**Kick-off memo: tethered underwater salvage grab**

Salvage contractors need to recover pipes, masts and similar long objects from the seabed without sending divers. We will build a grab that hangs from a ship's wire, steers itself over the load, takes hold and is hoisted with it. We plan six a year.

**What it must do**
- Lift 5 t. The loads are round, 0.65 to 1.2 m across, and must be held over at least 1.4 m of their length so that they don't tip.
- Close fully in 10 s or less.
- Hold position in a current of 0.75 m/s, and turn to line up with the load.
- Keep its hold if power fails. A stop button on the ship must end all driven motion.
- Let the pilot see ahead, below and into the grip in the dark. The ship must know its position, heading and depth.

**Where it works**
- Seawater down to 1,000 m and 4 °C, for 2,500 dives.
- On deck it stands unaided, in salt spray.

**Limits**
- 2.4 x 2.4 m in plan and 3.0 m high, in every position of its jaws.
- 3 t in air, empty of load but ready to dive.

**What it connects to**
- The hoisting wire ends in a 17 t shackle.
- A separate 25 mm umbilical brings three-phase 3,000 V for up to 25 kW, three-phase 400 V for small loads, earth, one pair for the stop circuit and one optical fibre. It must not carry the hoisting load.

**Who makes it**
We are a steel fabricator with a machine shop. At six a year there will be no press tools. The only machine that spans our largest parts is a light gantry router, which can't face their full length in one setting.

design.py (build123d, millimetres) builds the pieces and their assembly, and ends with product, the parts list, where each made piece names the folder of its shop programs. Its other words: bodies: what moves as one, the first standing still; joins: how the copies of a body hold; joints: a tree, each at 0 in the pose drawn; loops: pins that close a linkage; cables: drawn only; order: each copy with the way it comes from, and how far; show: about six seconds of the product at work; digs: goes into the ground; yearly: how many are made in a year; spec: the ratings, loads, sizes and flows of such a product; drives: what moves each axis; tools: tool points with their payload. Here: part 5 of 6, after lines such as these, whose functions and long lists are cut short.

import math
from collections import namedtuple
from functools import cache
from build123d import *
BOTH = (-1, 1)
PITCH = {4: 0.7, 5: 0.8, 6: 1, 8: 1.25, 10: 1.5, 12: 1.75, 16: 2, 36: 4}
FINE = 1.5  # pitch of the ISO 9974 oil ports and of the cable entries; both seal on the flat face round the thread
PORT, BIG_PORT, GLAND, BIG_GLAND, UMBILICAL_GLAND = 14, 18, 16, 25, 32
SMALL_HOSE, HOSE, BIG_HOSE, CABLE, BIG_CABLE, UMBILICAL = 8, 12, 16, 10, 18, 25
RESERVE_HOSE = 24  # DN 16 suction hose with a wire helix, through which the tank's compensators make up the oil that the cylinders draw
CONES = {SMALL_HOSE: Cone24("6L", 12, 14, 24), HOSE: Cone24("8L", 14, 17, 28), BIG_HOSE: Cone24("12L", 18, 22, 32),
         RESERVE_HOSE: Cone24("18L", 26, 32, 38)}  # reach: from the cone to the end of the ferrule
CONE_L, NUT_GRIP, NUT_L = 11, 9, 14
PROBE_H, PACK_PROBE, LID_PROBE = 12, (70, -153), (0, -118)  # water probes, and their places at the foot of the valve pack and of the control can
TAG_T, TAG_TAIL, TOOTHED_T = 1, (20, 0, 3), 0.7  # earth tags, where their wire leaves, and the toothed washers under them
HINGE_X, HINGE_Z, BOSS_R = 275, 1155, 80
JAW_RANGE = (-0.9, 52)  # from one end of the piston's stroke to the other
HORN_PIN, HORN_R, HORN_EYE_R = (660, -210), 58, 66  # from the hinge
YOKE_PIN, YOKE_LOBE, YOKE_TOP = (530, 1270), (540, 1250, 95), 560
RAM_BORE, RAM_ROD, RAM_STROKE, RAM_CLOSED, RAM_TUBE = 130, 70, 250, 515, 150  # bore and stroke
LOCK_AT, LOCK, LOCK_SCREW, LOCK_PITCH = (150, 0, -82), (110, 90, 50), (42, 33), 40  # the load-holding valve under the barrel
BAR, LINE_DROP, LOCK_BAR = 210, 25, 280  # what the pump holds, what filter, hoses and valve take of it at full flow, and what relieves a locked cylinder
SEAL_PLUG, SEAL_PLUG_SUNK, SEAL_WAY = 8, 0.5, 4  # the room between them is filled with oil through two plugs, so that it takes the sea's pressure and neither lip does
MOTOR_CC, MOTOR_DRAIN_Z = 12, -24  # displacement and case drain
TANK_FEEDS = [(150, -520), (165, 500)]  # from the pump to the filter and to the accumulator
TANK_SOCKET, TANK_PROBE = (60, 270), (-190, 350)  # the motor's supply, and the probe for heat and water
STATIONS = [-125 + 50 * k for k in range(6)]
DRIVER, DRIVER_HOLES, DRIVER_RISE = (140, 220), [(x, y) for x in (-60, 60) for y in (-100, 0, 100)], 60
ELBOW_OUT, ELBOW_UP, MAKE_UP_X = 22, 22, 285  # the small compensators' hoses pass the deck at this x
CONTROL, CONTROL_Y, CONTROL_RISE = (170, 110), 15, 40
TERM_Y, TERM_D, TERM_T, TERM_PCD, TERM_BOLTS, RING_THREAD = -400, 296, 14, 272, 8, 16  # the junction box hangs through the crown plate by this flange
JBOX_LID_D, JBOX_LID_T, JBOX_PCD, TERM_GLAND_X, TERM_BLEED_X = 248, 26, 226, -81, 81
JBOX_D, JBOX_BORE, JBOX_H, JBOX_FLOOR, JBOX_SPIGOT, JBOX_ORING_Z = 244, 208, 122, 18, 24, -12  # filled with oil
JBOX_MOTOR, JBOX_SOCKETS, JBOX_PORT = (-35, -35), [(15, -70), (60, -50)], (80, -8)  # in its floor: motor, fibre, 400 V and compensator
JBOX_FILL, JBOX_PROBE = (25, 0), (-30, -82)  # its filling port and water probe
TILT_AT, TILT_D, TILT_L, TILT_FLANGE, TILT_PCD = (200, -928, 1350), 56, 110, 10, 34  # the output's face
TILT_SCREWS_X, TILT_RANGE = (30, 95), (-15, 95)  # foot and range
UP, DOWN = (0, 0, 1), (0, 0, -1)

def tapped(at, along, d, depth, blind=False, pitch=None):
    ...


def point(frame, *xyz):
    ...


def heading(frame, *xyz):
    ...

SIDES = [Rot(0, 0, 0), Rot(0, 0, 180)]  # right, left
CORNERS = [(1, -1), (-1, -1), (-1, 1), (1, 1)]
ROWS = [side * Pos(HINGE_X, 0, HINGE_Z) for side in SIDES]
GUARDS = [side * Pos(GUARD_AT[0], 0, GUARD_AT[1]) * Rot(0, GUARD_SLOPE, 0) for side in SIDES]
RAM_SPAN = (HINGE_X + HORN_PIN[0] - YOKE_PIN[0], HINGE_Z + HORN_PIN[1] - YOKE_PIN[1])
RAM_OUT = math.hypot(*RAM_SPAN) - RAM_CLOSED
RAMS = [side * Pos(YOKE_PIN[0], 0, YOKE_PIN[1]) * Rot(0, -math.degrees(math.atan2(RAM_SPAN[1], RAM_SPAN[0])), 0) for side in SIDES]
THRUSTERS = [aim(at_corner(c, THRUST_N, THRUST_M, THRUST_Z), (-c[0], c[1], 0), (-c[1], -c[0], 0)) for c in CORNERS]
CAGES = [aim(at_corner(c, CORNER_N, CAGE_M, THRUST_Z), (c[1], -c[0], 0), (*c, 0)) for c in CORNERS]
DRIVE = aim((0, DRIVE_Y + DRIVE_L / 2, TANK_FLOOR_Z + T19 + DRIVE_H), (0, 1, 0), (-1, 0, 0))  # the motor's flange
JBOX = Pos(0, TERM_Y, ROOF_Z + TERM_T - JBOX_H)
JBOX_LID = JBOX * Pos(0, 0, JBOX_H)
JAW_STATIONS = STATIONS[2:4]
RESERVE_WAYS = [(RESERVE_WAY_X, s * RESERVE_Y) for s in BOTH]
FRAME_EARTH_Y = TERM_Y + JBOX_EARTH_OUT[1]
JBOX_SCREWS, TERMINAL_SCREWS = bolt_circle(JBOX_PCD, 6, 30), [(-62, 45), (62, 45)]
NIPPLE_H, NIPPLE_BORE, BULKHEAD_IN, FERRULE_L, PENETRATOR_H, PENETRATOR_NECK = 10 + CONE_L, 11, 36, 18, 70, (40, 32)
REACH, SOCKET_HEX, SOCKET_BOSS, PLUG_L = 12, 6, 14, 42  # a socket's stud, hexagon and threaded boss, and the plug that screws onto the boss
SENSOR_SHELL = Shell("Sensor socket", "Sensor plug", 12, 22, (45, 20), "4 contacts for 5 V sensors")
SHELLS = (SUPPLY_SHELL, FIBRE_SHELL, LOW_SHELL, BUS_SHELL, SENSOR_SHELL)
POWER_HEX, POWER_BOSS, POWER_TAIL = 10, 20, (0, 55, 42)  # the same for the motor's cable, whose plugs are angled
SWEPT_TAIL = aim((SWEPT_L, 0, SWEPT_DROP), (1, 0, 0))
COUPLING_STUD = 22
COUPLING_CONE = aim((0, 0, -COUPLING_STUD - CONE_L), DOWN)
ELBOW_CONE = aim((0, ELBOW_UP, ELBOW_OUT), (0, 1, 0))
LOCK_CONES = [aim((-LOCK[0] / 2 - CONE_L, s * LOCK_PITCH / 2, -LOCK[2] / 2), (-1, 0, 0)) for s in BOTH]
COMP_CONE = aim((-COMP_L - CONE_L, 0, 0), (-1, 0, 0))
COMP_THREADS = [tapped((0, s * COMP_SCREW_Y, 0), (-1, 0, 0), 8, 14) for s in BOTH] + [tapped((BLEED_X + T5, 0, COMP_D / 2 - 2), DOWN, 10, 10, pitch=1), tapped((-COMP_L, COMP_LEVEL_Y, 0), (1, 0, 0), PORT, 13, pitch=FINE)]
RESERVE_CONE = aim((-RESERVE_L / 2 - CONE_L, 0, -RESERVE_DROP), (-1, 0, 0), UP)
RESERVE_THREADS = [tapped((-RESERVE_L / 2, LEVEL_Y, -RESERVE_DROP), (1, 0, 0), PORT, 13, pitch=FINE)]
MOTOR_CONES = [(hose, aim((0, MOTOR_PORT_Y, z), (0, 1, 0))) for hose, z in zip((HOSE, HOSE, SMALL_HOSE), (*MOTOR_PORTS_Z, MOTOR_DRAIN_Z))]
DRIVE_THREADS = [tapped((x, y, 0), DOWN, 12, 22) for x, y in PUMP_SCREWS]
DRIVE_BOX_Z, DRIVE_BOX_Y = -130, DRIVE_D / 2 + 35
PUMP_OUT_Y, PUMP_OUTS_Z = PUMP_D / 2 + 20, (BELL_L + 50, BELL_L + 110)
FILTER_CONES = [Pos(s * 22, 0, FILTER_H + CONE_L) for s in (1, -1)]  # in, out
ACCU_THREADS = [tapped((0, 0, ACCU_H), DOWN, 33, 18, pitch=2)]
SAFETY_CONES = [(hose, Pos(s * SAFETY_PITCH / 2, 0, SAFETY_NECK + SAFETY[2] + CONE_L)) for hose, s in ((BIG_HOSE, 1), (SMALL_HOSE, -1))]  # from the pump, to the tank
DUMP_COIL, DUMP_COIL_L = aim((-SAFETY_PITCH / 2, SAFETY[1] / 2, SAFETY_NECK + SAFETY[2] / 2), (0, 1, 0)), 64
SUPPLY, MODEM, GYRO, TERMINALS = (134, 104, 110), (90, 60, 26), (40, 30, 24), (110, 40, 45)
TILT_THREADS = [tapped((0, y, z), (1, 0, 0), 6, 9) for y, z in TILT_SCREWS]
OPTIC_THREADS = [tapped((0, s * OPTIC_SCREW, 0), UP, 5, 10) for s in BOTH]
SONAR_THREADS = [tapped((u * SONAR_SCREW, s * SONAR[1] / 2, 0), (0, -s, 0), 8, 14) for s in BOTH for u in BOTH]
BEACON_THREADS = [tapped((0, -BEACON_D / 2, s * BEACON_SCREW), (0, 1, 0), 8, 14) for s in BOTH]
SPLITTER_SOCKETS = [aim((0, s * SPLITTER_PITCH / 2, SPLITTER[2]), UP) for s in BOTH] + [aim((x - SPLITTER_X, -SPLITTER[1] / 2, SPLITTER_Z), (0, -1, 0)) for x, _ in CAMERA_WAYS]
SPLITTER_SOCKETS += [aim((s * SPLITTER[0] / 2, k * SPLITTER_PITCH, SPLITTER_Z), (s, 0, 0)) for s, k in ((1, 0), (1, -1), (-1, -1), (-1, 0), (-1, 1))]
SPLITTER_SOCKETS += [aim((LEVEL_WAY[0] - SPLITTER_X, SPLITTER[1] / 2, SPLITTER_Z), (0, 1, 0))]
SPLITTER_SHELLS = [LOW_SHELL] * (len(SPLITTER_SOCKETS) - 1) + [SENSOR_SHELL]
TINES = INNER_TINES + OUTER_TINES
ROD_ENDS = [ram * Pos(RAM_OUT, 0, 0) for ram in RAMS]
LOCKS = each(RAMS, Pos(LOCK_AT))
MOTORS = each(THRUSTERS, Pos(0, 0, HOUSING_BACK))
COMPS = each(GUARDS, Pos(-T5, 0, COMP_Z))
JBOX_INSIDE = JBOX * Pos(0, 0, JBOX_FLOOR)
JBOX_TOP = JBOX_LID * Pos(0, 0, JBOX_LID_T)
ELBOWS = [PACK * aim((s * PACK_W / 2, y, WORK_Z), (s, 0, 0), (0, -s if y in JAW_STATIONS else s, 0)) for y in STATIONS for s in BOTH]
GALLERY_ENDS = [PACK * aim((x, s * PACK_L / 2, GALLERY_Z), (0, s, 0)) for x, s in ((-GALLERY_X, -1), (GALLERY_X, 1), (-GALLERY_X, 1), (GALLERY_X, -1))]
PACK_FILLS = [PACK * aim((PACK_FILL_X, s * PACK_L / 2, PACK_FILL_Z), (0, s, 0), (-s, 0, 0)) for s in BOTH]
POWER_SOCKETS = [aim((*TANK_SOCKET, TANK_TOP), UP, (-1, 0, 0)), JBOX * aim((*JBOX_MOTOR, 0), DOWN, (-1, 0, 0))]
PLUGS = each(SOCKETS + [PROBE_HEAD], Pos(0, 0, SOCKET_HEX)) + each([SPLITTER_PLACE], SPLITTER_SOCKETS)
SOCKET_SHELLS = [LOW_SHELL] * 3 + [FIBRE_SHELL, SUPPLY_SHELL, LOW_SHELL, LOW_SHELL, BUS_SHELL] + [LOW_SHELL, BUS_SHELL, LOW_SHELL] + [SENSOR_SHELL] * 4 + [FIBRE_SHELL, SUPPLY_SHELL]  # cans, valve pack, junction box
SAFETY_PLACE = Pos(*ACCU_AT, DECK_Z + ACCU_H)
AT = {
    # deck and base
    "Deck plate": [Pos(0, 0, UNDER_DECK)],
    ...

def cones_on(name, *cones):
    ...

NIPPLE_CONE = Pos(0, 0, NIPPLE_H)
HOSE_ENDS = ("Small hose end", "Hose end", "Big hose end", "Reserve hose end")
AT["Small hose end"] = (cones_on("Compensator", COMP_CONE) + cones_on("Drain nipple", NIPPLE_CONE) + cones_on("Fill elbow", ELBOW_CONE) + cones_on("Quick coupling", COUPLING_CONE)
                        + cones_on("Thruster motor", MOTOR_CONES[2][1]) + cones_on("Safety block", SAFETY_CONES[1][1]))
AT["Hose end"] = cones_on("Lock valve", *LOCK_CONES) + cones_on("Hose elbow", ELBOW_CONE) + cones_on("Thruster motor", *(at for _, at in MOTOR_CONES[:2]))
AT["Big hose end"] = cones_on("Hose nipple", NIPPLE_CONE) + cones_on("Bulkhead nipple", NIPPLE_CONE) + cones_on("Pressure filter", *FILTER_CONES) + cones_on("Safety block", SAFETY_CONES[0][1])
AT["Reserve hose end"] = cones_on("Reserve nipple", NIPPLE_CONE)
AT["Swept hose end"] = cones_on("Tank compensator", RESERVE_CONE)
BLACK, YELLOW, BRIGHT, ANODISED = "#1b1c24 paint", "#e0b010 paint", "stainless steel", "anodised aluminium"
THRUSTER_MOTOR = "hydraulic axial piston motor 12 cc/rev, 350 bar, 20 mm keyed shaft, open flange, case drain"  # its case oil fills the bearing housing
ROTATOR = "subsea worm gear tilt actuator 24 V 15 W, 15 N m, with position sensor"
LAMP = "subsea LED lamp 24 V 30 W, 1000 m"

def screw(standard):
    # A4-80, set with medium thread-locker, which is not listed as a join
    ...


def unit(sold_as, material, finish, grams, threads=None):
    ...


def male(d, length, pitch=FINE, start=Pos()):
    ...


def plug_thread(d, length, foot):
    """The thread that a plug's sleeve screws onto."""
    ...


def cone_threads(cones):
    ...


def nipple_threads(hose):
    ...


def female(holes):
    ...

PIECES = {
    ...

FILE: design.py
    "Keeper bolt": screw("ISO4017 M10x20"),
    "Keeper screw": screw("ISO4762 M6x16"),
    "Guard screw": screw("ISO7380 M10x20"),
    "Compensator": unit("spring-loaded oil compensator 1.2 l, 0.35 bar, with level window and 0.7 bar overfill valve", "acetal", YELLOW, 2200, female(COMP_THREADS) + cone_threads([(SMALL_HOSE, COMP_CONE)])),
    "Compensator screw": screw("ISO4762 M8x16"),
    "Bleed valve": unit("bleed valve M10x1 with cap", "brass", "#7fd08a plastic", 60, male(10, 8, 1)),
    "Pedestal bolt": screw("ISO4762 M8x25"),
    "Housing screw": screw("ISO4762 M8x35"),
    "Duct screw": screw("ISO4762 M6x20"),
    "Shaft key": unit("parallel key DIN6885 A 6 x 6 x 25, stainless", "stainless steel 316", BRIGHT, 7),
    "Bearing inner": {"bought": "BEARING 6205"},
    "Bearing outer": {"bought": "BEARING 6205"},
    "Oil seal": unit("rotary shaft seal 25 x 40 x 7, type A, nbr", "rubber NBR", "black rubber", 8),
    "Sea seal": unit("rotary shaft seal 25 x 40 x 7, PTFE lip in an FKM case", "rubber FKM", "black rubber", 9),
    "Seal plug": unit("taper screw plug DIN 906 M8x1, hexagon socket 4, stainless", "stainless steel 316", BRIGHT, 2.5, male(SEAL_PLUG, SEAL_PLUG, 1)),
    "Coupling screw": screw("ISO4026 M6x8"),
    "Motor O-ring": {"bought": "ORING 52x3", "material": "rubber NBR"},
    "Thruster motor": unit(THRUSTER_MOTOR, "cast iron", "#30343c paint", 6500, cone_threads(MOTOR_CONES)),
    "Thruster motor shaft": unit(THRUSTER_MOTOR, "steel", "steel", 1000),
    "Motor screw": screw("ISO4762 M10x30"),
    "Propeller washer": screw("ISO7089 M16"),
    "Propeller nut": screw("ISO7040 M16"),
    "Cage screw": screw("ISO7380 M6x16"),
    "Tank lid screw": screw("ISO4762 M8x25"),
    "Tank O-ring": unit("endless O-ring, vulcanised from 7 mm cord, 3530 long, 70 Shore A, nbr", "rubber NBR", "black rubber", 170),
    "Hatch screw": screw("ISO4762 M6x20"),
    "Tank probe": unit("subsea dip probe M18x1.5 for oil temperature and water, with feed-through for a thermistor, 5 V, 1000 m", "stainless steel 316", BRIGHT, 320,
                       male(BIG_PORT, REACH) + plug_thread(SENSOR_SHELL.thread, SOCKET_BOSS, Pos(0, 0, SOCKET_HEX))),
    "Tank bolt": screw("ISO4762 M8x16"),
    "Bulkhead nipple": unit("bulkhead port adapter ISO 9974 M18x1.5 to ISO 8434-1 12L, with two tails, 315 bar, stainless", "stainless steel 316", BRIGHT, 85, nipple_threads(BIG_HOSE)),
    "Tank compensator": unit("spring-loaded oil compensator 9 l, 0.35 bar, with overfill valve, foot mounted", "acetal", "black plastic", 9000, female(RESERVE_THREADS) + cone_threads([(RESERVE_HOSE, RESERVE_CONE)])),
    "Level sensor": unit("subsea piston position sensor M14x1.5, 5 V, 1000 m", "stainless steel 316", BRIGHT, 60, male(PORT, 11)),
    "Tank compensator screw": screw("ISO4762 M8x16"),
    "Pump motor": unit("oil-immersed induction motor 22 kW, 3000 V, 5.6 A, 1468 rpm, with thermistor", "cast iron", "grey paint", 145000, female(DRIVE_THREADS)),
    "Motor foot bolt": screw("ISO4762 M12x35"),
    "Pump": unit("pressure-compensated piston pump 38 cc/rev, 53 l/min, set to 210 bar, with bell housing, check valve, 230 bar relief valve and strainer", "cast iron", "blue paint", 34000),
    "Pump screw": screw("ISO4762 M12x35"),
    "Pressure filter": unit("pressure filter 10 um, 60 l/min, 280 bar, foot mounted", "steel", YELLOW, 7000, cone_threads((BIG_HOSE, at) for at in FILTER_CONES)),
    "Accumulator": unit("piston accumulator 1 l, 280 bar, foot mounted", "steel", YELLOW, 6500, female(ACCU_THREADS)),
    "Safety block": unit("subsea accumulator safety block M33x2 with normally open dump valve 24 V 0.8 A, hand bleed and gauge, 350 bar, 1000 m", "stainless steel 316", BRIGHT, 3300,
                         male(ACCU_THREADS[0].d, ACCU_THREADS[0].depth - 2, ACCU_THREADS[0].pitch) + cone_threads(SAFETY_CONES)),
    "Vessel screw": screw("ISO4762 M8x20"),
    "Fill panel screw": screw("ISO4762 M8x12"),
    "Quick coupling": unit("bulkhead quick coupling ISO 7241-B M18x1.5, stainless", "stainless steel 316", BRIGHT, 120, male(BIG_PORT, COUPLING_STUD) + cone_threads([(SMALL_HOSE, COUPLING_CONE)])),
    "Bulkhead nut": unit("bulkhead nut M18x1.5, stainless", "stainless steel 316", BRIGHT, 14, female([tapped((0, 0, 0), UP, BIG_PORT, 7, pitch=FINE)])),
    "Valve box bolt": screw("ISO4017 M10x25"),
    "Valve": unit("proportional 4/3 valve NG6, A and B open to T at rest, 24 V 0.8 A coils, 30 l/min, 315 bar, oil-immersed", "steel", "zinc steel", 1900),
    "Valve screw": screw("ISO4762 M5x30"),
    "Driver standoff": unit("male-female hexagon standoff M4 x 60 + 8, 7 across flats, brass", "brass", "brass", 20, male(4, 8, PITCH[4]) + female([tapped((0, 0, DRIVER_RISE), DOWN, 4, 8)])),
    "Board screw": screw("ISO4762 M4x8"),
    "Valve cover screw": screw("ISO4762 M6x25"),
    "Hose elbow": unit("adjustable elbow port adapter ISO 9974 M14x1.5 to ISO 8434-1 8L, 315 bar, stainless", "stainless steel 316", BRIGHT, 75, male(PORT, 11) + cone_threads([(HOSE, ELBOW_CONE)])),
    "Fill elbow": unit("adjustable elbow port adapter ISO 9974 M14x1.5 to ISO 8434-1 6L, 315 bar, stainless", "stainless steel 316", BRIGHT, 70, male(PORT, 11) + cone_threads([(SMALL_HOSE, ELBOW_CONE)])),
    "Hose nipple": unit("port adapter ISO 9974 M18x1.5 to ISO 8434-1 12L, 315 bar, stainless", "stainless steel 316", BRIGHT, 70, nipple_threads(BIG_HOSE)),
    "Reserve nipple": unit("port adapter ISO 9974 M18x1.5 to ISO 8434-1 18L, 315 bar, stainless", "stainless steel 316", BRIGHT, 95, nipple_threads(RESERVE_HOSE)),
    "Drain nipple": unit("port adapter ISO 9974 M18x1.5 to ISO 8434-1 6L, 315 bar, stainless", "stainless steel 316", BRIGHT, 65, nipple_threads(SMALL_HOSE)),
    **{name: unit(f"swivel hose end ISO 12151-2 {cone.size} M{cone.thread}x1.5, crimped on {hose} mm hose, 315 bar, stainless", "stainless steel 316", BRIGHT, grams,
                  female([tapped((0, 0, 0), DOWN, cone.thread, NUT_GRIP, pitch=FINE)])) for name, (hose, cone), grams in zip(HOSE_ENDS, CONES.items(), (20, 32, 55, 130))},
    "Swept hose end": unit("swivel hose end ISO 12151-2 18L M26x1.5, 90 deg, crimped on 24 mm hose, 315 bar, stainless", "stainless steel 316", BRIGHT, 190,
                           female([tapped((0, 0, 0), DOWN, CONES[RESERVE_HOSE].thread, NUT_GRIP, pitch=FINE)])),
    "Port plug": unit("screw plug ISO 9974 M18x1.5 with seal, hexagon socket 8, stainless", "stainless steel 316", BRIGHT, 33, male(BIG_PORT, 12)),
    "Lid O-ring": {"bought": "ORING 253.6x4", "material": "rubber NBR"},
    "Can lid screw": screw("ISO4762 M6x30"),
    "Can screw": screw("ISO4762 M10x20"),
    "Bracket bolt": screw("ISO4762 M8x16"),
    "Control standoff": unit("male-female hexagon standoff M4 x 40 + 8, 7 across flats, brass", "brass", "brass", 14, male(4, 8, PITCH[4]) + female([tapped((0, 0, CONTROL_RISE), DOWN, 4, 8)])),
    "Water probe": unit("conductive water probe with two pins, on an M4 stud", "PA6", "blue plastic", 2, male(4, 6, PITCH[4])),
    "Fibre modem": unit("fibre-optic multiplexer for Ethernet, RS-232 and RS-485, 24 V 6 W", "aluminium", "aluminium", 250),
    "Heading sensor": unit("gyro heading and attitude sensor, RS-232, 24 V 1 W", "aluminium", "#d86a20 paint", 70),
    "Power supply": unit("potted power supply, 3 x 400 V to 24 V 20 A, with input fuses, thermal cut-out and two outputs limited to 10 A", "aluminium", "aluminium", 2800),
    "Terminal block": unit("oil-immersed terminal block: 3 poles for 3.6 kV 16 A, 3 poles for 690 V fused at 2 A, earth, 2 poles for the stop loop, and a fibre splice holder", "PA6", "grey plastic", 260),
    "Module screw": screw("ISO4762 M4x8"),
    **{shell.socket: unit(f"keyed subsea bulkhead connector M16x1.5, shell size {shell.thread}, {shell.service}, 1000 m", "stainless steel 316", BRIGHT, shell.grams[0],
                          male(GLAND, REACH) + plug_thread(shell.thread, SOCKET_BOSS, Pos(0, 0, SOCKET_HEX))) for shell in SHELLS},
    **{shell.plug: unit(f"keyed subsea cable connector with locking sleeve, shell size {shell.thread}, {shell.service}, 1000 m", "TPU", "black plastic", shell.grams[1],
                        female([tapped((0, 0, 0), UP, shell.thread, SOCKET_BOSS, pitch=1)])) for shell in SHELLS},
    "Power socket": unit("keyed subsea bulkhead connector M25x1.5, 3 poles and earth, 3.6 kV 16 A, 1000 m", "stainless steel 316", BRIGHT, 170,
                         male(BIG_GLAND, REACH) + plug_thread(BIG_GLAND, POWER_BOSS, Pos(0, 0, POWER_HEX))),
    "Power plug": unit("keyed subsea angled cable connector with locking sleeve, 3 poles and earth, 3.6 kV 16 A, 1000 m", "TPU", "black plastic", 140, female([tapped((0, 0, 0), UP, BIG_GLAND, POWER_BOSS, pitch=1)])),
    "Power penetrator": unit("long-necked subsea cable penetrator M32x1.5 for 25 mm cable, 1000 m", "stainless steel 316", BRIGHT, 410, male(UMBILICAL_GLAND, REACH)),
    "Termination bolt": screw("ISO4017 M8x25"),
    "Load ring": unit("swivel load ring M16 with sprung link, 1500 kg, stainless", "stainless steel 316", BRIGHT, 4200, male(RING_THREAD, 30, PITCH[RING_THREAD])),
    "Junction O-ring": {"bought": "ORING 201.6x4", "material": "rubber NBR"},
    "Junction lid screw": screw("ISO4762 M8x45"),
    # Earth points are masked bare, and their screws set dry; the two in the sea are then potted over
    "Earth washer": unit("serrated lock washer DIN 6798 A 6.4, stainless", "stainless steel 316", BRIGHT, 0.3),
    "Earth tag": unit("crimp ring terminal M6 for 6 mm2, with glue-lined sleeve", "copper, tinned", "tin", 3),
    "Earth screw": screw("ISO4762 M6x10"),
    "Tilt actuator case": unit(ROTATOR, "stainless steel 316", BRIGHT, 1300),
    "Tilt actuator output": unit(ROTATOR, "stainless steel 316", BRIGHT, 250, female(TILT_THREADS)),
    "Tilt actuator screw": screw("ISO4762 M6x16"),
    "Cradle screw": screw("ISO4762 M6x12"),
    "Camera": unit("subsea camera 1080p, Ethernet, 24 V 5 W, 1000 m", "aluminium", BLACK, 700, female(OPTIC_THREADS)),
    "Lamp": unit(LAMP, "aluminium", BLACK, 450, female(OPTIC_THREADS)),
    "Lamp port": unit(LAMP, "glass", "#f3e7a8 plastic", 15),
    "Optics screw": screw("ISO4762 M5x12"),
    "Grip camera": unit("subsea wide-angle camera 1080p with LED ring, Ethernet, 24 V 12 W, 1000 m", "aluminium", BLACK, 400),
    "Grip camera screw": screw("ISO4762 M6x16"),
    "Side lamp": unit("subsea LED lamp 24 V 20 W, 1000 m, on an M6 stud", "aluminium", "#d8c060 paint", 350, male(6, 10, PITCH[6])),
    "Harness splitter": unit("moulded subsea harness splitter with Ethernet switch, 24 V 3 W, 2 sockets in and 9 out", "TPU", "black plastic", 650,
                             [thread for at, shell in zip(SPLITTER_SOCKETS, SPLITTER_SHELLS) for thread in plug_thread(shell.thread, SOCKET_BOSS, at)]),
    "Splitter screw": screw("ISO4762 M8x12"),
    "Sonar": unit("multibeam imaging sonar, Ethernet, 24 V 25 W, 1000 m", "aluminium", BLACK, 4800, female(SONAR_THREADS)),
    "Beacon": unit("acoustic positioning transponder with depth gauge, Ethernet, 24 V 10 W, 1000 m", "aluminium", "#8a8c90 paint", 2600, female(BEACON_THREADS)),
    "Sensor bracket screw": screw("ISO4762 M6x12"),
    "Sensor screw": screw("ISO4762 M8x16"),
}


def every(*names):
    return [f"{name}-{k + 1}" for name in names for k in range(len(AT[name]))]


def nth(name, *indices):
    return [f"{name}-{k + 1}" for k in indices]


def share(k, of, *names):
    """The copies that belong to the k-th of several like units."""
    return [copy for name in names for n in [len(AT[name]) // of] for copy in every(name)[k * n:(k + 1) * n]]


def place_of(copy):
    name, _, number = copy.rpartition("-")
    return AT[name][int(number) - 1]


def pairs(how, these, those):
    return [[a, b, how] for a in these for b in those]


def put(copies, way=None, travel=400):
    return {"put": copies, **({"from": way, "travel": travel} if way else {})}


def by_way_of(copies, *moves):
    return {"put": copies, "path": list(moves)}


def along(copies, travel=60, axis=UP):
    """Steps that bring each copy in along its own axis; copies that come the same way share a step."""
    ways = {}
    for copy in copies:
        ways.setdefault(tuple(round(v, 4) + 0.0 for v in heading(place_of(copy), *axis)), []).append(copy)
    return [put(some, way, travel) for way, some in ways.items()]


def group(name, *steps):
    return {"group": name, "steps": list(steps)}


SOCKET_COPIES = [f"{shell.socket}-{SOCKET_SHELLS[:k + 1].count(shell)}" for k, shell in enumerate(SOCKET_SHELLS)]
JOINS, ORDER, BODIES = [], [], {"frame": []}

# Deck and base: MIG fillet welds, in a jig.
DECK_BARS = every("Deck end bar", "Deck side bar")
DECK_CORNERS = [nth(("Deck corner bar", "Deck corner bar mirrored")[k % 2], k // 2)[0] for k in range(4)]
JOINS += pairs("weld", ["Deck plate-1"], DECK_BARS + DECK_CORNERS + every("Post", "Load tie", "Base web", "Inner web", "Base skirt", "Yoke"))
for k, (sx, sy) in enumerate(CORNERS):
    JOINS += pairs("weld", [DECK_CORNERS[k]], nth("Deck end bar", sy > 0) + nth("Deck side bar", sx < 0))
    end = (k % 2 == 1) != (k >= 2)  # hinge and skirt k lie at the front (0) or the rear (1)
    JOINS += pairs("weld", nth("Hinge sleeve", k) + nth("Base skirt", k), nth("Base web", end) + nth("Inner web", end)) + pairs("weld", nth("Yoke", end), nth("Base skirt", k) + nth("Eye boss", k))
    JOINS += pairs("weld", nth("Base chord", k // 2), nth("Base skirt", k) + nth("Yoke", end))
    JOINS += pairs("weld", nth("Tie pad", k), nth("Base web", sy > 0) + nth("Inner web", sy > 0) + nth("Load tie", k) + ["Deck plate-1"]) + pairs("press", nth("Hinge sleeve", k), share(k, 4, "Hinge bush"))
JOINS += [[a, b, "weld"] for a, b in zip(every("Post", "Saddle strut"), every("Post cap", "Inner web"))]
SADDLE_RIBS = every("Saddle rib", "Saddle end rib")
JOINS += pairs("weld", ["Saddle-1"], every("Saddle spine") + SADDLE_RIBS) + pairs("weld", every("Saddle spine"), SADDLE_RIBS) + pairs("weld", ["Saddle back-1"], every("Saddle spine", "Saddle rib", "Saddle strut", "Yoke"))
ORDER += [put(["Deck plate-1"]), put(every("Yoke", "Base web", "Inner web"), DOWN), put(every("Tie pad"), DOWN), *along(nth("Eye boss", *range(4)), 200), put(every("Base skirt"), DOWN), put(every("Base chord"), DOWN),
          *along(every("Hinge sleeve"), 700), put(DECK_BARS, DOWN), put(DECK_CORNERS, DOWN), put(every("Saddle strut"), DOWN),
          group("saddle", put(["Saddle-1"]), put(SADDLE_RIBS, UP), put(every("Saddle spine"), UP), put(["Saddle back-1"], UP)), put(["@saddle"], DOWN),
          put(every("Post", "Load tie"), UP), put(every("Post cap"), UP), *along(every("Hinge bush"), 150), *along(every("Grease nipple")), put(every("Deck grommet", "Hose grommet", "Reserve grommet"), UP, 40),
          group("gauged compensator", put(["Tank compensator-1"]), *along(["Level sensor-1"])),
          *[by_way_of([can], (0, 0, -250), (900, 0, 0)) for can in ("@gauged compensator", "Tank compensator-2")], *along(every("Tank compensator screw"), 600),
          *[by_way_of([end], (-20, 0, 0), (0, -s * 135, 0), (150, 0, 0), (0, 0, -280), (-900, 0, 0)) for end, s in zip(every("Swept hose end"), BOTH)],
          *[step for name in ("Anode", "Anode screw") for some in (every(name)[:4], every(name)[4:]) for step in along(some, 150)],
          put(["Grip camera-1"], UP, 100), put(every("Grip camera screw"), UP, 100)]

# Valve pack: it is bolted from below, and the jaws' hoses are brought up through the deck, before the rows are hung.
JAW_HOSE_ENDS = nth("Hose end", *[2 * len(LOCKS) + 2 * STATIONS.index(y) + k for y in JAW_STATIONS for k in (0, 1)])
ORDER += [group("valve pack", put(["Valve box-1"]), put(every("Driver standoff") + ["Water probe-1"], UP), *along(every("Valve"), 200), *along(every("Valve screw"), 200), put(["Valve driver board-1"], UP),
                *along(every("Board screw")[:6]), *along(every("Hose elbow", "Fill elbow") + every("Hose nipple")[:2] + every("Port plug")[:2] + SOCKET_COPIES[8:15]),
                put(["Valve gasket-1"], UP), put(["Valve cover-1"], UP), *along(every("Valve cover screw") + ["Port plug-5"])),
          put(["@valve pack"], UP, 600), *along(every("Valve box bolt"), 600), by_way_of(JAW_HOSE_ENDS, (0, 0, -140), (-900, 0, 0))]

# Roof frame: tacked while it stands screwed to its own deck, and welded out on the bench; the order leaves the tacking out
for k, (sx, sy) in enumerate(CORNERS):
    JOINS += pairs("weld", nth("Top corner bar", k), nth("Top end bar", sy > 0) + nth("Top side bar", sx < 0))
    JOINS += pairs("weld", nth("Crown block", k), nth("Crown end bar", sy > 0) + nth("Crown side bar", sx < 0) + ["Crown plate-1"])
for k, (rafter, bar) in enumerate(zip(every("Rafter"), [bar for bar in every("Top end bar", "Top side bar") for _ in BOTH])):
    at = place_of(rafter).position
    JOINS += pairs("weld", [rafter], [bar] + nth("Crown block", CORNERS.index((math.copysign(1, at.X), math.copysign(1, at.Y)))))
JOINS += pairs("weld", ["Lifting lug-1"], every("Crown side bar", "Crown plate")) + pairs("weld", ["Crown plate-1"], every("Crown side bar", "Crown end bar"))
ORDER += [group("roof", put(["Crown plate-1"]), put(every("Crown block"), DOWN), put(every("Crown side bar", "Crown end bar"), DOWN), put(["Lifting lug-1"], DOWN),
                put(every("Rafter")[:4], DOWN, 1000), put(every("Rafter")[4:], DOWN, 1000), put(every("Top end bar", "Top side bar"), DOWN, 600), put(every("Top corner bar"), DOWN, 600))]

# Rows: the stub bars are butt-welded to the cross tubes, with preheat, and the box tines to them on a dummy shaft; hubs and bosses are then bored in line.
ROW_NAMES = ("right", "left")
SIDE_PLATES = every("Inner tine side", "Outer tine side")
HUBS = nth("Long hub", 0, 1) + nth("Short hub", 2, 3, 0, 1) + nth("Long hub", 2, 3)
TINE_COPIES = [SIDE_PLATES[2 * k:2 * k + 2] + share(k, 8, "Tine back", "Tine belly", "Tine tip") + [HUBS[k]] + share(k, 8, "Grip stud") for k in range(8)]
for k, (first, second, back, belly, tip, hub, *studs) in enumerate(TINE_COPIES):
    JOINS += pairs("weld", [first, second], [back, belly, hub]) + pairs("weld", [tip], [first, second, back, belly]) + pairs("weld", [belly], studs)
    strips = [back, belly]
    if k >= 4:  # an outer tine's doublers are seal-welded to its strips first
        doublers = share(k - 4, 4, "Back doubler", "Belly doubler")
        JOINS += [[strip, pad, "weld"] for strip, pad in zip(strips, doublers)]
        ORDER += [group(f"doubled {strip}", put([strip]), *along([pad], 200)) for strip, pad in zip(strips, doublers)]
        strips = [f"@doubled {strip}" for strip in strips]
        TINE_COPIES[k] += doublers
    ORDER += [group(f"tine {k + 1}", put([first]), *[put([strip], heading(TINES[k], *UP), 200) for strip in strips], *along([second], 200), *along([hub], 300), *along([tip], 300, (1, 0, 0)), *along(studs))]
for k, (name, row) in enumerate(zip(ROW_NAMES, ROWS)):
    tubes, rods, stubs = every(f"{name.title()} cross tube"), every(f"{name.title()} grille rod"), share(k, 2, "Stub bar")
    horns, bosses, plates, steps = share(k, 2, "Horn"), nth("Eye boss", 4 + 2 * k, 5 + 2 * k), every(f"{name.title()} box plate"), []
    for j, s in enumerate(BOTH):
        inner, outer, way = TINE_COPIES[2 * k + j], TINE_COPIES[4 + 2 * k + j], heading(row, 0, s, 0)
        JOINS += pairs("weld", [horns[j]], tubes + [bosses[j]]) + pairs("weld", inner[:2], stubs[2 * j:2 * j + 2]) + pairs("weld", [inner[j]], rods) + pairs("weld", [outer[j]], rods)
        JOINS += pairs("weld", plates[2 * j:2 * j + 2], tubes + stubs[2 * j:2 * j + 2] + [horns[j], inner[j]])
        JOINS += pairs("weld", outer[:2], stubs[2 * j:2 * j + 2]) + [[tube, stub, "weld"] for tube, stub in zip(tubes, stubs[2 * j:])]
        steps += [[put([horns[j]], way, 500), put([bosses[j]], way, 500), put(stubs[2 * j:2 * j + 2], way, 300), put(plates[2 * j:2 * j + 2], way, 900), put([f"@tine {2 * k + j + 1}"], way, 700)], put([f"@tine {2 * k + j + 5}"], way, 500)]
    ORDER += [group(f"{name} row", put(tubes), *steps[0], *steps[2], put(rods, (0, 1, 0), 2000), steps[1], steps[3]), put([f"@{name} row"], heading(row, 0.8, 0, -0.6), 1500)]
    pins = share(k, 2, "Hinge pin", "Hinge cap", "Hinge cap screw", "Hinge pin screw")
    ORDER += [*along(pins[:2], 700), *along(pins[2:4]), *along(pins[4:])]
    rod_pin = share(2 + k, 4, "Cylinder pin", "Pin keeper", "Keeper bolt", "Keeper screw")
    BODIES[f"{name} row"] = [copy for j in (0, 1, 4, 5) for copy in TINE_COPIES[2 * k + j]] + tubes + rods + stubs + horns + bosses + plates + pins + rod_pin
    BODIES[f"{name} barrel"], BODIES[f"{name} rod"] = share(k, 2, "Cylinder barrel", "Lock valve", "Lock valve screw") + nth("Hose end", 2 * k, 2 * k + 1), nth("Cylinder rod", k)
    ORDER += [group(f"{name} cylinder", put(share(k, 2, "Cylinder barrel", "Cylinder rod")), *along(nth("Lock valve", k), 100, DOWN), *along(share(k, 2, "Lock valve screw"), 100),
                    *along(nth("Hose end", 2 * k, 2 * k + 1))),
              by_way_of([f"@{name} cylinder"], heading(RAMS[k], 0, 0, 90), heading(row, 700, 0, 0))]
    JOINS += pairs("weld", nth("Cylinder guard", k), nth("Guard end", k))
    ORDER += [group(f"{name} compensator", put(nth("Compensator", k)), *along(["Level sensor-2"] * (k == 0)), *along(nth("Small hose end", k))),
              group(f"{name} guard", put(nth("Cylinder guard", k)), *along(nth("Guard end", k)), put([f"@{name} compensator"], heading(GUARDS[k], *DOWN), 200), *along(share(k, 2, "Compensator screw")), *along(nth("Bleed valve", k)))]
ORDER += [*along(every("Cylinder pin"), 230), *along(every("Pin keeper"), 30), *along(every("Keeper bolt", "Keeper screw"), 40)]
ORDER += [*[put([f"@{name} guard"], heading(row, 1, 0, 0), 600) for name, row in zip(ROW_NAMES, ROWS)], *along(every("Guard screw"))]

# Power unit: the motor and pump run in the oil of their tank, whose wall gives their heat to the sea (about 11 kW at 50 K, the loss at full thrust).
JOINS += pairs("weld", every("Tank wall"), every("Tank floor", "Tank rib", "Tank rim")) + [["Tank wall-1", "Tank wall-2", "weld"]] + pairs("weld", ["Tank floor-1"], every("Motor rail", "Drain boss"))
ORDER += [group("pump set", put(["Pump motor-1"]), *along(["Pump-1"], 200), *along(every("Pump screw"), 300)),
          # The lid goes on with both pressure hoses and the motor's lead made up under it; their other ends are joined through the hand hole.
          group("tank top", put(["Tank lid-1"]), put(["Tank O-ring-1"], DOWN, 40), *along(every("Hose nipple")[2:] + every("Drain nipple")[:-2] + every("Reserve nipple", "Bulkhead nipple") + ["Power socket-1"])),
          group("power unit", put(["Tank floor-1"]), put(["Drain boss-1"], DOWN), put(every("Motor rail"), UP), put(["Tank wall-1"], UP), put(["Tank wall-2"], UP, 500), put(["Tank rib-1"], UP), put(["Tank rib-2"], UP),
                put(["Tank rim-1"], UP), *along(["Port plug-7"]), put(["@pump set"], UP, 500), put(every("Motor foot bolt"), UP, 500), put(["@tank top"], UP), *along(every("Tank lid screw")),
                put(["Tank probe-1"], UP, 500), put(["Hatch gasket-1"], UP), put(["Hatch cover-1"], UP), *along(every("Hatch screw"))),
          put(["@power unit"], UP, 600), put(every("Tank bolt"), UP, 500), group("accumulator", put(["Accumulator-1"]), *along(["Safety block-1"])), put(["@accumulator"], UP, 500), put(every("Pressure filter", "Harness splitter"), UP, 500),
          put(every("Vessel screw", "Splitter screw"), UP, 500),
          group("fill panel", put(["Fill panel-1"]), *along(every("Quick coupling")), *along(every("Bulkhead nut"))), put(["@fill panel"], UP, 500), put(every("Fill panel screw"), UP, 500)]

# Pressure cans.
CAN_CONTENTS = [[["Water probe-2", "Fibre modem-1", "Heading sensor-1"], every("Module screw")[:4], every("Control standoff"), ["Control board-1"], every("Board screw")[6:]],
                [["Power supply-1"], every("Module screw")[4:8], ["Earth washer-4"], ["Earth tag-4"], ["Earth screw-4"]]]
for k, name in enumerate(("control", "power")):
    ORDER += [group(f"{name} lid", put(nth("Can lid", k)), {"put": share(k, 2, "Lid O-ring"), "in_place": "opened"}, *along(nth("Port plug", 2 + k) + SOCKET_COPIES[4 * k:4 * k + 4]),
                    *[step for copies in CAN_CONTENTS[k] for step in along(copies, 150)]),
              group(f"{name} can", put(nth("Pressure can", k)), *along(nth("Can bracket", k), 100, DOWN), *along(share(k, 2, "Can screw")), put([f"@{name} lid"], (1, 0, 0), 250), *along(share(k, 2, "Can lid screw"))),
              put([f"@{name} can"], UP, 600)]
ORDER += [put(every("Bracket bolt"), UP, 500)]

# Thrusters, built on the bench.
PROPELLERS = ("front right", "front left", "rear left", "rear right")
for k, (name, frame) in enumerate(zip(PROPELLERS, THRUSTERS)):
    front, rear = heading(frame, 0, 0, 1), heading(frame, 0, 0, -1)
    one = lambda *names: share(k, 4, *names)
    JOINS += pairs("weld", one("Pedestal foot"), one("Pedestal stand", "Pedestal gusset")) + pairs("weld", one("Pedestal stand"), one("Pedestal gusset"))
    JOINS += pairs("press", one("Bearing housing"), one("Oil seal", "Sea seal")) + pairs("press", one("Propeller shaft"), one("Bearing inner"))
    bearings = list(zip(one("Bearing inner"), one("Bearing outer")))
    ORDER += [group(f"{name} shaft", put(one("Propeller shaft")), put(bearings[0], front, 200), put(one("Middle spacer"), rear, 150), put(bearings[1], rear, 100),
                    *along(one("Shaft key")[1:], 30, (1, 0, 0)), put(one("Coupling"), rear, 100), *along(one("Coupling screw"), 30)),
              group(f"{name} drive", put(one("Bearing housing")), put([f"@{name} shaft"], rear, 300), put(one("Oil seal"), front, 150), put(one("Sea seal"), front, 150), put(one("Bearing spacer"), rear, 150),
                    put(one("Motor O-ring"), rear, 50), put(one("Thruster motor", "Thruster motor shaft"), rear, 100), *along(one("Motor screw"), 200), *along(one("Seal plug"), 30),
                    put(one("Thrust collar"), front, 150), *along(one("Shaft key")[:1], 30, (1, 0, 0))),
              group(f"{name} thruster", put(one("Pedestal foot")), put(one("Pedestal stand"), UP), put(one("Pedestal gusset"), UP), put([f"@{name} drive"], rear, 400), put(one("Duct spider"), front, 200),
                    *along(one("Housing screw"), 200), *along(one("Propeller"), 150), *along(one("Propeller washer")), *along(one("Propeller nut")), *along(one("Duct"), 200), *along(one("Duct screw"), 300)),
              put([f"@{name} thruster"], UP, 600)]
    BODIES[f"{name} propeller"] = one("Propeller shaft", "Shaft key", "Bearing inner", "Coupling", "Coupling screw", "Thruster motor shaft", "Thrust collar", "Propeller", "Propeller washer", "Propeller nut")
    JOINS += pairs("weld", one("Cage rib"), one("Cage foot", "Cage bar"))
    ORDER += [group(f"{name} cage", put(one("Cage foot")), *along(one("Cage rib"), 200, (1, 0, 0)), *along(one("Cage bar"), 300))]
ORDER += [put(every("Pedestal bolt"), UP, 500)]

# The hoses come crimped, and are laid and made up by their swivel nuts while the bay is still open from above.
BOX_HOSE_ENDS = nth("Small hose end", len(COMPS) + len(AT["Drain nipple"]) - 2, len(COMPS) + len(AT["Drain nipple"]) - 1)
ORDER += [*along([end for end in every("Small hose end")[2:] + every("Hose end")[4:] + every("Big hose end", "Reserve hose end") if end not in BOX_HOSE_ENDS + JAW_HOSE_ENDS], 15)]

# The roof is lowered onto the ties and posts, and screwed down from above; then junction box, plugs, cages, sensors, panels and eyes.
ORDER += [group("junction box", put(["Junction box-1"]), *along(["Terminal block-1", "Water probe-3"], 150), *along(every("Module screw")[8:], 150), *along(SOCKET_COPIES[15:] + every("Drain nipple")[-2:] + ["Power socket-2"]),
                *[step for name in ("Earth washer", "Earth tag", "Earth screw") for step in along(every(name)[:2], 150)]),
          group("junction lid", put(["Junction lid-1"]), {"put": ["Junction O-ring-1"], "in_place": "opened"}, *along(["Power penetrator-1", "Port plug-6"])),
          group("fitted roof", put(["@roof"]), put(["Crown grommet-1"], UP, 40), *along(["Earth washer-3"]), *along(["Earth tag-3"]), *along(["Earth screw-3"])),
          put(["@fitted roof"], UP, 800), *along(every("Post screw", "Tie bolt"), 300),
          put(["@junction box"], UP), *along(every("Termination bolt"), 100), put(["@junction lid"], UP), *along(every("Junction lid screw"), 100), *along(["Load ring-1"]),
          *along(BOX_HOSE_ENDS, 15), *along(every(*(shell.plug for shell in SHELLS), "Power plug"), 25),
          *[put([f"@{name} cage"], heading(cage, 1, 0, 0)) for name, cage in zip(PROPELLERS, CAGES)], *along(every("Cage screw"), 200),
          group("camera head", put(["Cradle plate-1"]), put(["Cradle arm-1"], (0, -1, 0)), put(every("Tilt actuator case", "Tilt actuator output"), (1, 0, 0)), *along(every("Cradle screw"), 200)),
          put(["@camera head"], DOWN), by_way_of(every("Tilt actuator screw"), (0, 100, 0), (0, 0, -100), (600, 0, 0)), put(["Camera-1"], (0, -1, 0)), put(every("Lamp", "Lamp port"), (0, -1, 0)), *along(every("Optics screw"), 20),
          *along(every("Side lamp")), put(["Sonar bracket-1"], (1, 0, 0)), *along(every("Sensor bracket screw")[:2], 200), put(["Sonar-1"], (1, 0, 0)), *along(every("Sensor screw")[:4]),
          *along(every("End panel", "Side panel"), 300), *along(every("Panel screw")), put(["Beacon bracket-1"], UP), *along(every("Sensor bracket screw")[2:], 200), put(["Beacon-1"], UP),
          *along(every("Sensor screw")[4:]), *along(every("Eye bolt"), 100)]
JOINS += [["Cradle arm-1", "Cradle plate-1", "weld"]]
BODIES["camera head"] = every("Tilt actuator output", "Cradle arm", "Cradle plate", "Cradle screw", "Camera", "Lamp", "Lamp port", "Optics screw")

JOINTS, LOOPS, DRIVES = [], [], []
RAM_PUSH = BAR / 10 * math.pi * RAM_BORE ** 2 / 4  # 279 kN
RAM_LEVER = abs((YOKE_PIN[0] - HINGE_X) * HORN_PIN[1] - (YOKE_PIN[1] - HINGE_Z) * HORN_PIN[0]) / math.hypot(*RAM_SPAN) / 1000  # m; it is shortest with the jaws open
JAW_TORQUE = round(0.93 * RAM_PUSH * RAM_LEVER, -2)  # after seals and pins; a cylinder has no peak above this
# At 10 to 31 deg, where the tips wedge under 5 t, a row gives 70 to 72 kN m; locked, it holds 92 kN m or more before its valve relieves.
# The jaws have no brake but the lock valves on their cylinders, and the tilt none but its worm
for k, name in enumerate(ROW_NAMES):
    axis = heading(ROWS[k], 0, 1, 0)
    JOINTS += [{"name": f"{name} jaw", "type": "hinge", "on": "frame", "moves": f"{name} row", "at": point(ROWS[k], 0, 0, 0), "axis": axis, "range": JAW_RANGE},
               {"name": f"{name} cylinder swing", "type": "hinge", "on": "frame", "moves": f"{name} barrel", "at": point(RAMS[k], 0, 0, 0), "axis": axis},
               {"name": f"{name} cylinder stroke", "type": "slide", "on": f"{name} barrel", "moves": f"{name} rod", "at": point(ROD_ENDS[k], RAM_CLOSED, 0, 0), "axis": heading(RAMS[k], 1, 0, 0),
                "range": [-RAM_OUT, RAM_STROKE - RAM_OUT]}]
    LOOPS += [{"between": [f"{name} rod", f"{name} row"], "at": point(ROD_ENDS[k], RAM_CLOSED, 0, 0), "axis": axis}]
    DRIVES += [{"joint": f"{name} jaw", "by": share(k, 2, "Cylinder barrel", "Cylinder rod"), "rated": JAW_TORQUE, "peak": JAW_TORQUE, "speed": 7, "brake": True}]
# 32 N m turns a propeller at 970 rpm for 1.2 kN and takes 12.3 l/min: the pump's 53 l/min feed all four so, or both jaws at full speed. Stalled, a motor gives 36 N m.
# The jaws come first: the controller throttles the thrusters by the flow that the jaws take, so that the pump always holds its pressure.
MOTOR_RATED, MOTOR_PEAK = (round(0.9 * MOTOR_CC * bar / (20 * math.pi)) for bar in (BAR - LINE_DROP, BAR))
for k, name in enumerate(PROPELLERS):
    JOINTS += [{"name": f"{name} thruster", "type": "hinge", "on": "frame", "moves": f"{name} propeller", "at": point(THRUSTERS[k], 0, 0, 0), "axis": heading(THRUSTERS[k], 0, 0, 1)}]
    DRIVES += [{"joint": f"{name} thruster", "by": share(k, 4, "Thruster motor", "Thruster motor shaft"), "rated": MOTOR_RATED, "peak": MOTOR_PEAK, "speed": 5800, "brake": False}]
JOINTS += [{"name": "camera tilt", "type": "hinge", "on": "frame", "moves": "camera head", "at": TILT_AT, "axis": [1, 0, 0], "range": TILT_RANGE}]
DRIVES += [{"joint": "camera tilt", "by": every("Tilt actuator case", "Tilt actuator output"), "rated": 15, "peak": 20, "speed": 20, "brake": True}]


def lead(d, finish, *corners, moving=None, last=0):
    """A cable or hose along straight runs, bent at each corner to a radius of a little over three diameters. Its last corners ride on a moving body."""
    at = [Vector(c) for c in corners]
    ways = [(b - a).normalized() for a, b in zip(at, at[1:])]
    body = lambda k: moving if k >= len(at) - last else "frame"
    through = [(body(0), at[0], ways[0])]
    for k, (a, b) in enumerate(zip(ways, ways[1:]), 1):
        cut = 3.2 * d * math.tan(math.radians(a.get_angle(b)) / 2)
        through += [(body(k), at[k] - a * cut, a), (body(k), at[k] + b * cut, b)]
    through += [(body(len(at) - 1), at[-1], ways[-1])]
    return {"d": d, "finish": finish, "through": [[name, [round(v, 1) for v in p], [round(v, 3) for v in way]] for name, p, way in through]}


def mouth(frame, *reaches, axis=UP):
    """Points on a fitting's axis."""
    return [point(frame, *(r * v for v in axis)) for r in reaches]


def over(at, z):
    return at[0], at[1], z


# Hoses and cables are strapped to the frame every 300 mm; the straps are not drawn
RUBBER, GREEN, EARTH = "black rubber", "#58c070 rubber", "#b0c838 rubber"


def ferrule(cone, hose, run=0):
    """Where a hose leaves the end that is made up on this cone, or a point straight on from there."""
    return point(cone, 0, 0, CONES[hose].reach + run)

TAILS = [ferrule(elbow * ELBOW_CONE, hose) for elbows, hose in ((ELBOWS, HOSE), (PACK_FILLS, SMALL_HOSE)) for elbow in elbows]  # two to a valve, outboard first; then the box's own two
RETURN = ferrule(AT["Hose nipple"][2] * NIPPLE_CONE, BIG_HOSE)
MAKE_UPS = [ferrule(end, RESERVE_HOSE) for end in AT["Reserve hose end"]]
FILLING, BLEEDING, DUMPING, *DRAINS, JBOX_TAIL, JBOX_FILLING = (ferrule(nipple * NIPPLE_CONE, SMALL_HOSE) for nipple in AT["Drain nipple"])
TO_FILTER, TO_ACCU = ((point(nipple, 0, 0, -BULKHEAD_IN), ferrule(nipple * NIPPLE_CONE, BIG_HOSE)) for nipple in AT["Bulkhead nipple"])
FILTER_IN, FILTER_OUT = (ferrule(cone, BIG_HOSE) for cone in cones_on("Pressure filter", *FILTER_CONES))
ACCU_IN, ACCU_OUT = (ferrule(SAFETY_PLACE * cone, hose) for hose, cone in SAFETY_CONES)
P_IN, T_OUT = ([ferrule(nipple * NIPPLE_CONE, BIG_HOSE, run) for run in (0, 97)] for nipple in GALLERY_ENDS[:2])
PUMP_OUTS = [point(DRIVE, 0, PUMP_OUT_Y, z) for z in PUMP_OUTS_Z]
HOSES_Z, DRAINS_Z = 2028, 1995  # where the large and the small hoses turn over the tank
RESERVE_LEAN_Z, RESERVE_TURN_X, RESERVE_TURN_Z = 1540, -355, 2048  # the make-up hoses lean out from above the deck, and turn in one bow

# Oil: strainer, pump, filter and pressure gallery; six valves; return gallery and tank. The accumulator stands behind its safety block, which dumps it and the pressure line to the tank.
CABLES = [
    lead(BIG_HOSE, RUBBER, PUMP_OUTS[0], over(PUMP_OUTS[0], 1815), (TANK_FEEDS[0][0], 340, 1815), over(TO_FILTER[0], 1815), TO_FILTER[0]),
    lead(BIG_HOSE, RUBBER, PUMP_OUTS[1], over(PUMP_OUTS[1], 1815), over(TO_ACCU[0], 1815), TO_ACCU[0]),
    lead(BIG_HOSE, RUBBER, TO_FILTER[1], over(TO_FILTER[1], HOSES_Z), over(FILTER_IN, HOSES_Z), FILTER_IN),
    lead(BIG_HOSE, RUBBER, FILTER_OUT, over(FILTER_OUT, 1965), (-60, -600, 1965), over(P_IN[1], 1965), *P_IN[::-1]),
    lead(BIG_HOSE, RUBBER, *T_OUT, over(T_OUT[1], HOSES_Z), over(RETURN, HOSES_Z), RETURN),
    lead(BIG_HOSE, RUBBER, TO_ACCU[1], over(TO_ACCU[1], HOSES_Z), over(ACCU_IN, HOSES_Z), ACCU_IN),
    lead(SMALL_HOSE, RUBBER, ACCU_OUT, over(ACCU_OUT, DRAINS_Z), over(DUMPING, DRAINS_Z), DUMPING),
]
for end, way, port in zip(AT["Swept hose end"], RESERVE_WAYS, MAKE_UPS):
    CABLES += [lead(RESERVE_HOSE, RUBBER, point(end * SWEPT_TAIL, 0, 0, 0), over(way, RESERVE_LEAN_Z), (RESERVE_TURN_X, way[1], RESERVE_TURN_Z), over(port, RESERVE_TURN_Z), port)]
for motor, station, drain, (sx, sy) in zip(MOTORS, (1, 0, 5, 4), DRAINS, CORNERS):
    (outboard, inboard), (near, far, case) = TAILS[2 * station:2 * station + 2], (ferrule(motor * cone, hose) for hose, cone in MOTOR_CONES)
    if sx < 0:
        CABLES += [lead(HOSE, RUBBER, tail, over(tail, 1820), over(port, 1820), port) for tail, port in ((inboard, near), (outboard, far))]
    else:
        CABLES += [lead(HOSE, GREEN, inboard, over(inboard, 1965), (130, inboard[1], 1965), (340, sy * 230, 1965), (340, sy * 300, 1820), over(near, 1820), near),
                   lead(HOSE, GREEN, outboard, over(outboard, 1800), (-500, sy * 52, 1965), (150, sy * 52, 1965), (370, sy * 200, 1985), (370, sy * 270, 1820), over(far, 1820), far)]
    CABLES += [lead(SMALL_HOSE, RUBBER, case, over(case, 1845), (sx * 330, sy * 460, 1845), (sx * 330, sy * 460, DRAINS_Z), over(drain, DRAINS_Z), drain)]


def swinging(k, end):
    """The loop that leads to a point under a cylinder. It hangs free round the cylinder's pin, and its span is longest as drawn, with the jaws open."""
    x, y, z = end
    return [point(RAMS[k], *corner) for corner in ((-95, y, -75), (x - 45, y, z), end)]


for k, name in enumerate(ROW_NAMES):
    outboard, inboard = TAILS[4 + 2 * k:6 + 2 * k]
    near, far = (swinging(k, ferrule(Pos(LOCK_AT) * cone, HOSE)) for cone in LOCK_CONES)
    direct = [over(inboard, 1410), (270, near[0][1], 1410)] if k == 0 else [over(inboard, 1420)]
    crossing = [(-400, -42, 1435), (-240, -42, 1435), (160, far[0][1], 1435), (270, far[0][1], 1435)] if k == 0 else [(-470, far[0][1], 1440), (-345, far[0][1], 1440)]
    CABLES += [lead(HOSE, RUBBER, inboard, *direct, *near, moving=f"{name} barrel", last=3), lead(HOSE, RUBBER, outboard, over(outboard, crossing[0][2]), *crossing, *far, moving=f"{name} barrel", last=3)]
    # The compensator under the right guard keeps the junction box above sea pressure, the left one the valve pack.
    tail, turn = (ferrule(COMPS[k] * COMP_CONE, SMALL_HOSE, run) for run in (0, 245))
    served, way, high = (JBOX_TAIL, TAILS[12])[k], point(SIDES[k], MAKE_UP_X, 0, 0), (1945, 1700)[k]
    CABLES += [lead(SMALL_HOSE, RUBBER, tail, turn, over(way, turn[2]), over(way, high), *[(way[0], -140, high)] * k, over(served, high), served)]
# Each of the three oil circuits is filled through its own coupling, and bled at its top.
# Its compensators are left at half stroke, at about 20 deg C with the jaws open and the accumulator dumped, so that the oil has room to swell.
FILL_ROUTES = [(TAILS[13], 1965, [(-130, 560), (-235, 520), (-370, 340)]), (JBOX_FILLING, 1985, [(-115, 0), (25, -200)]), (FILLING, 2000, []), (BLEEDING, 2015, [])]
for k, (cone, (served, high, way)) in enumerate(zip(cones_on("Quick coupling", COUPLING_CONE), FILL_ROUTES)):
    tail, turn = (ferrule(cone, SMALL_HOSE, run) for run in (0, 75 - 16 * k))
    CABLES += [lead(SMALL_HOSE, RUBBER, tail, turn, over(turn, high - 40), (turn[0], turn[1] - 40, high), *[over(at, high) for at in way], over(served, high), served)]

# Supply rails. The 25 mm umbilical brings two, a screened pair for the stop loop and a fibre to the terminal block in the junction box. Each rail has its own breaker, insulation monitor and contactor on the ship.
#   3 x 3000 V, 5.6 A, on 4 mm2 cores, which drop 38 V in 1000 m: the pump motor alone, by the 18 mm cable, which has a plug at each end.
#     The controller opens this contactor at 75 deg C in the oil, a hot winding, water in the tank or the junction box, or an empty compensator of either.
#   3 x 400 V, 1 A, on 1.5 mm2 cores, which drop 21 V: the power supply, through 2 A fuses and the 10 mm cable to the power can.
#   Earth, 6 mm2: from the terminal block to the junction box, and from there to the frame; a core of each cable takes it on to the motor and to the power can.
#   24 V, two outputs of that supply, each limited to 10 A:
#     valve driver board J1, 5.7 A with seven coils on: behind its stop switch, thirteen MOSFETs drive the coils of four thruster valves and two jaw valves (J3 to J14) and of the dump valve (J20).
#     control board J1, 6.5 A, by the link between the cans: lamps (J4), tilt actuator (J5, behind its stop switch), cameras, sonar and beacon (J6), through the harness splitter; fibre modem and heading sensor (J7).
#     Each feed that leaves the control board has its own 2 A fuse.
#   5 V, 0.2 A, from each board's own regulator: its controller, converter and RS-485 driver. This rail stays on the board; each outside sensor has a resettable fuse and a current-limited 5 V regulator of its own.
# Stop button, on the ship: one contact opens the pump's contactor, the other the stop loop. The loop takes 24 V from the control board (J9) by the fibre's lead up the umbilical and back, and goes on beside RS-485 (J2).
#   Opened or broken, it turns off both stop switches, whatever the controllers do: all valves centre, the lock valves hold the jaws, the tilt stands, and the dump valve falls open and empties the accumulator.
#   Cameras, lamps, beacon and sensors run on, and the controllers drop all held commands.
# Data: both cameras, the sonar and the beacon go by Ethernet to the switch in the splitter, and on by its second lead, whose pairs end on the modem. The heading sensor has the modem's RS-232 port.
#   RS-485 runs from the modem to the control board (J7), and from there (J2), by the link and through the power can, to the valve driver board (J2). The fibre takes it all to the ship.
# Sensors on the valve driver board: winding, oil temperature and water in the tank (J16); stroke and pressure of each cylinder (J17, J18), which keep the rows in step, confirm the grip and clear the hoist; oil level (J19).
#   With a cylinder's lead lost, the pilot still works its jaw by camera.
#   On the control board: the level of the junction box's compensator (J10), by the splitter's second lead.
#   Water alarm: a probe at the foot of the control can (J8), one in the junction box (J9, by the fibre's lead), and one in the valve pack (J15).
# Each cable is drawn as one line, whatever its cores, and ends at the edge of its board, beside its plug
BLOCK_FACE = JBOX_INSIDE * Pos(0, TERMINAL_SCREWS[0][1] - TERMINALS[1] / 2, 0)
EARTH_ENDS = [[point(tag, TAG_TAIL[0] + run, *TAG_TAIL[1:]) for run in (0, 20)] for tag in AT["Earth tag"]]
UMBILICAL_END = point(JBOX_LID, TERM_GLAND_X, 0, -JBOX_SPIGOT)
MOTOR_PLUGS = [[point(plug, 0, POWER_TAIL[1] + run, POWER_TAIL[2]) for run in (0, 70)] for plug in AT["Power plug"]]
MOTOR_BOX = DRIVE * Pos(0, DRIVE_BOX_Y - 22, DRIVE_BOX_Z + 45)
CABLES += [lead(UMBILICAL, RUBBER, point(JBOX_TOP, TERM_GLAND_X, 0, PENETRATOR_H + 10), UMBILICAL_END),  # the umbilical is drawn as a stub
           # its cores lie in a loop, which lets the lid be lifted and laid aside
           lead(6, "brown rubber", UMBILICAL_END, *[point(JBOX_INSIDE, *at) for at in ((TERM_GLAND_X, 0, 58), (-55, -70, 58), (55, -70, 58), (85, 10, 58), (30, 80, 62), (-55, 65, 62), (-45, -45, 44), (48, -40, 38))],
                point(BLOCK_FACE, 45, 0, 38)),
           *[lead(4, finish, point(JBOX, *at, REACH), point(JBOX_INSIDE, *at, 16), point(BLOCK_FACE, at[0] / 2, -20, 16), point(BLOCK_FACE, at[0] / 2, 0, 16))
             for at, finish in zip((JBOX_MOTOR, *JBOX_SOCKETS), ("brown rubber", "yellow rubber", "brown rubber"))],
           lead(BIG_CABLE, RUBBER, *MOTOR_PLUGS[1], (-70, -100, 2015), (TANK_SOCKET[0], 20, 2015), *MOTOR_PLUGS[0][::-1]),
           lead(CABLE, RUBBER, point(POWER_SOCKETS[0], 0, 0, -REACH), over(TANK_SOCKET, MOTOR_BOX.position.Z), *mouth(MOTOR_BOX * Pos(-20, 0, 0), 60, 0)),
           lead(4, "blue rubber", *mouth(MOTOR_BOX * Pos(25, 0, 0), 0, 60), (TANK_PROBE[0] + 60, TANK_PROBE[1], 1870), (TANK_PROBE[0] + 6, TANK_PROBE[1], 1870)),  # thermistor
           lead(3, "blue rubber", *[point(JBOX_INSIDE, *at) for at in (over(JBOX_PROBE, PROBE_H), over(JBOX_PROBE, 26), (JBOX_SOCKETS[0][0] - 4, JBOX_SOCKETS[0][1], 26),
                                                                       (JBOX_SOCKETS[0][0] - 4, JBOX_SOCKETS[0][1], REACH - JBOX_FLOOR))]),  # water probe
           lead(5, EARTH, *EARTH_ENDS[0], point(BLOCK_FACE, -45, -20, 8), point(BLOCK_FACE, -45, 0, 8)),
           lead(5, EARTH, *EARTH_ENDS[1], (200, FRAME_EARTH_Y, 2045), over(EARTH_ENDS[2][0], 2045), EARTH_ENDS[2][0])]


def plugged(k, reach=34):
    """The tail of a plug, and a point straight on from it."""
    return mouth(PLUGS[k], PLUG_L, PLUG_L + reach)


def round_the_can(k, y, z, x=None):
    """Out of a plug on a can's lid, across to y and z, and back to x through the gap between the cans."""
    tail, out = plugged(k)
    return tail, out, (out[0], y, z), *([(x, y, z)] if x else [])


PACK_POWER, PACK_BUS, PACK_DUMP, *PACK_SIGNALS = (plugged(k, 40) for k in range(8, 15))
FIBRE_OUT, SUPPLY_OUT, PROBE_OUT, *SPLITTER_INS = (plugged(k) for k in range(15, 20))
CABLES += [lead(CABLE, RUBBER, *round_the_can(3, -85, 1655, 520), (520, -85, 1925), (300, -130, 1932), (230, -330, 1932), (120, -440, 1932), *FIBRE_OUT[::-1]),  # fibre
           lead(CABLE, RUBBER, *round_the_can(4, 85, 1655, 520), (520, 85, 2005), (300, -150, 2010), (220, -400, 1975), *SUPPLY_OUT[::-1]),  # 400 V
           lead(CABLE, GREEN, *round_the_can(5, 60, 1600, 480), (480, 60, 1925), (-400, 165, 1925), over(PACK_POWER[1], 1925), *PACK_POWER[::-1]),  # 24 V
           lead(CABLE, GREEN, *round_the_can(7, 50, 1720, 600), (600, 50, 1850), (500, 40, 1945), (-300, 165, 1945), over(PACK_BUS[1], 1945), *PACK_BUS[::-1]),  # RS-485
           lead(CABLE, GREEN, *round_the_can(1, -150, 1530), *round_the_can(6, 150, 1530)[::-1]),  # link
           *[lead(CABLE, GREEN, *round_the_can(k, y, z), over(plug[0], z), plug[0]) for k, y, z, plug in ((0, -60, 1740, SPLITTER_INS[0]), (2, 17, 1625, SPLITTER_INS[1]))]]  # lamps and tilt; sensors

DUMP_LEAD = mouth(SAFETY_PLACE * DUMP_COIL, DUMP_COIL_L, DUMP_COIL_L + 30)
CABLES += [lead(8, RUBBER, *DUMP_LEAD, over(DUMP_LEAD[1], 1900), (60, 720, 1960), (-240, 740, 1925), (-365, 620, 1925), (-500, 400, 1925), over(PACK_DUMP[1], 1900), *PACK_DUMP[::-1])]
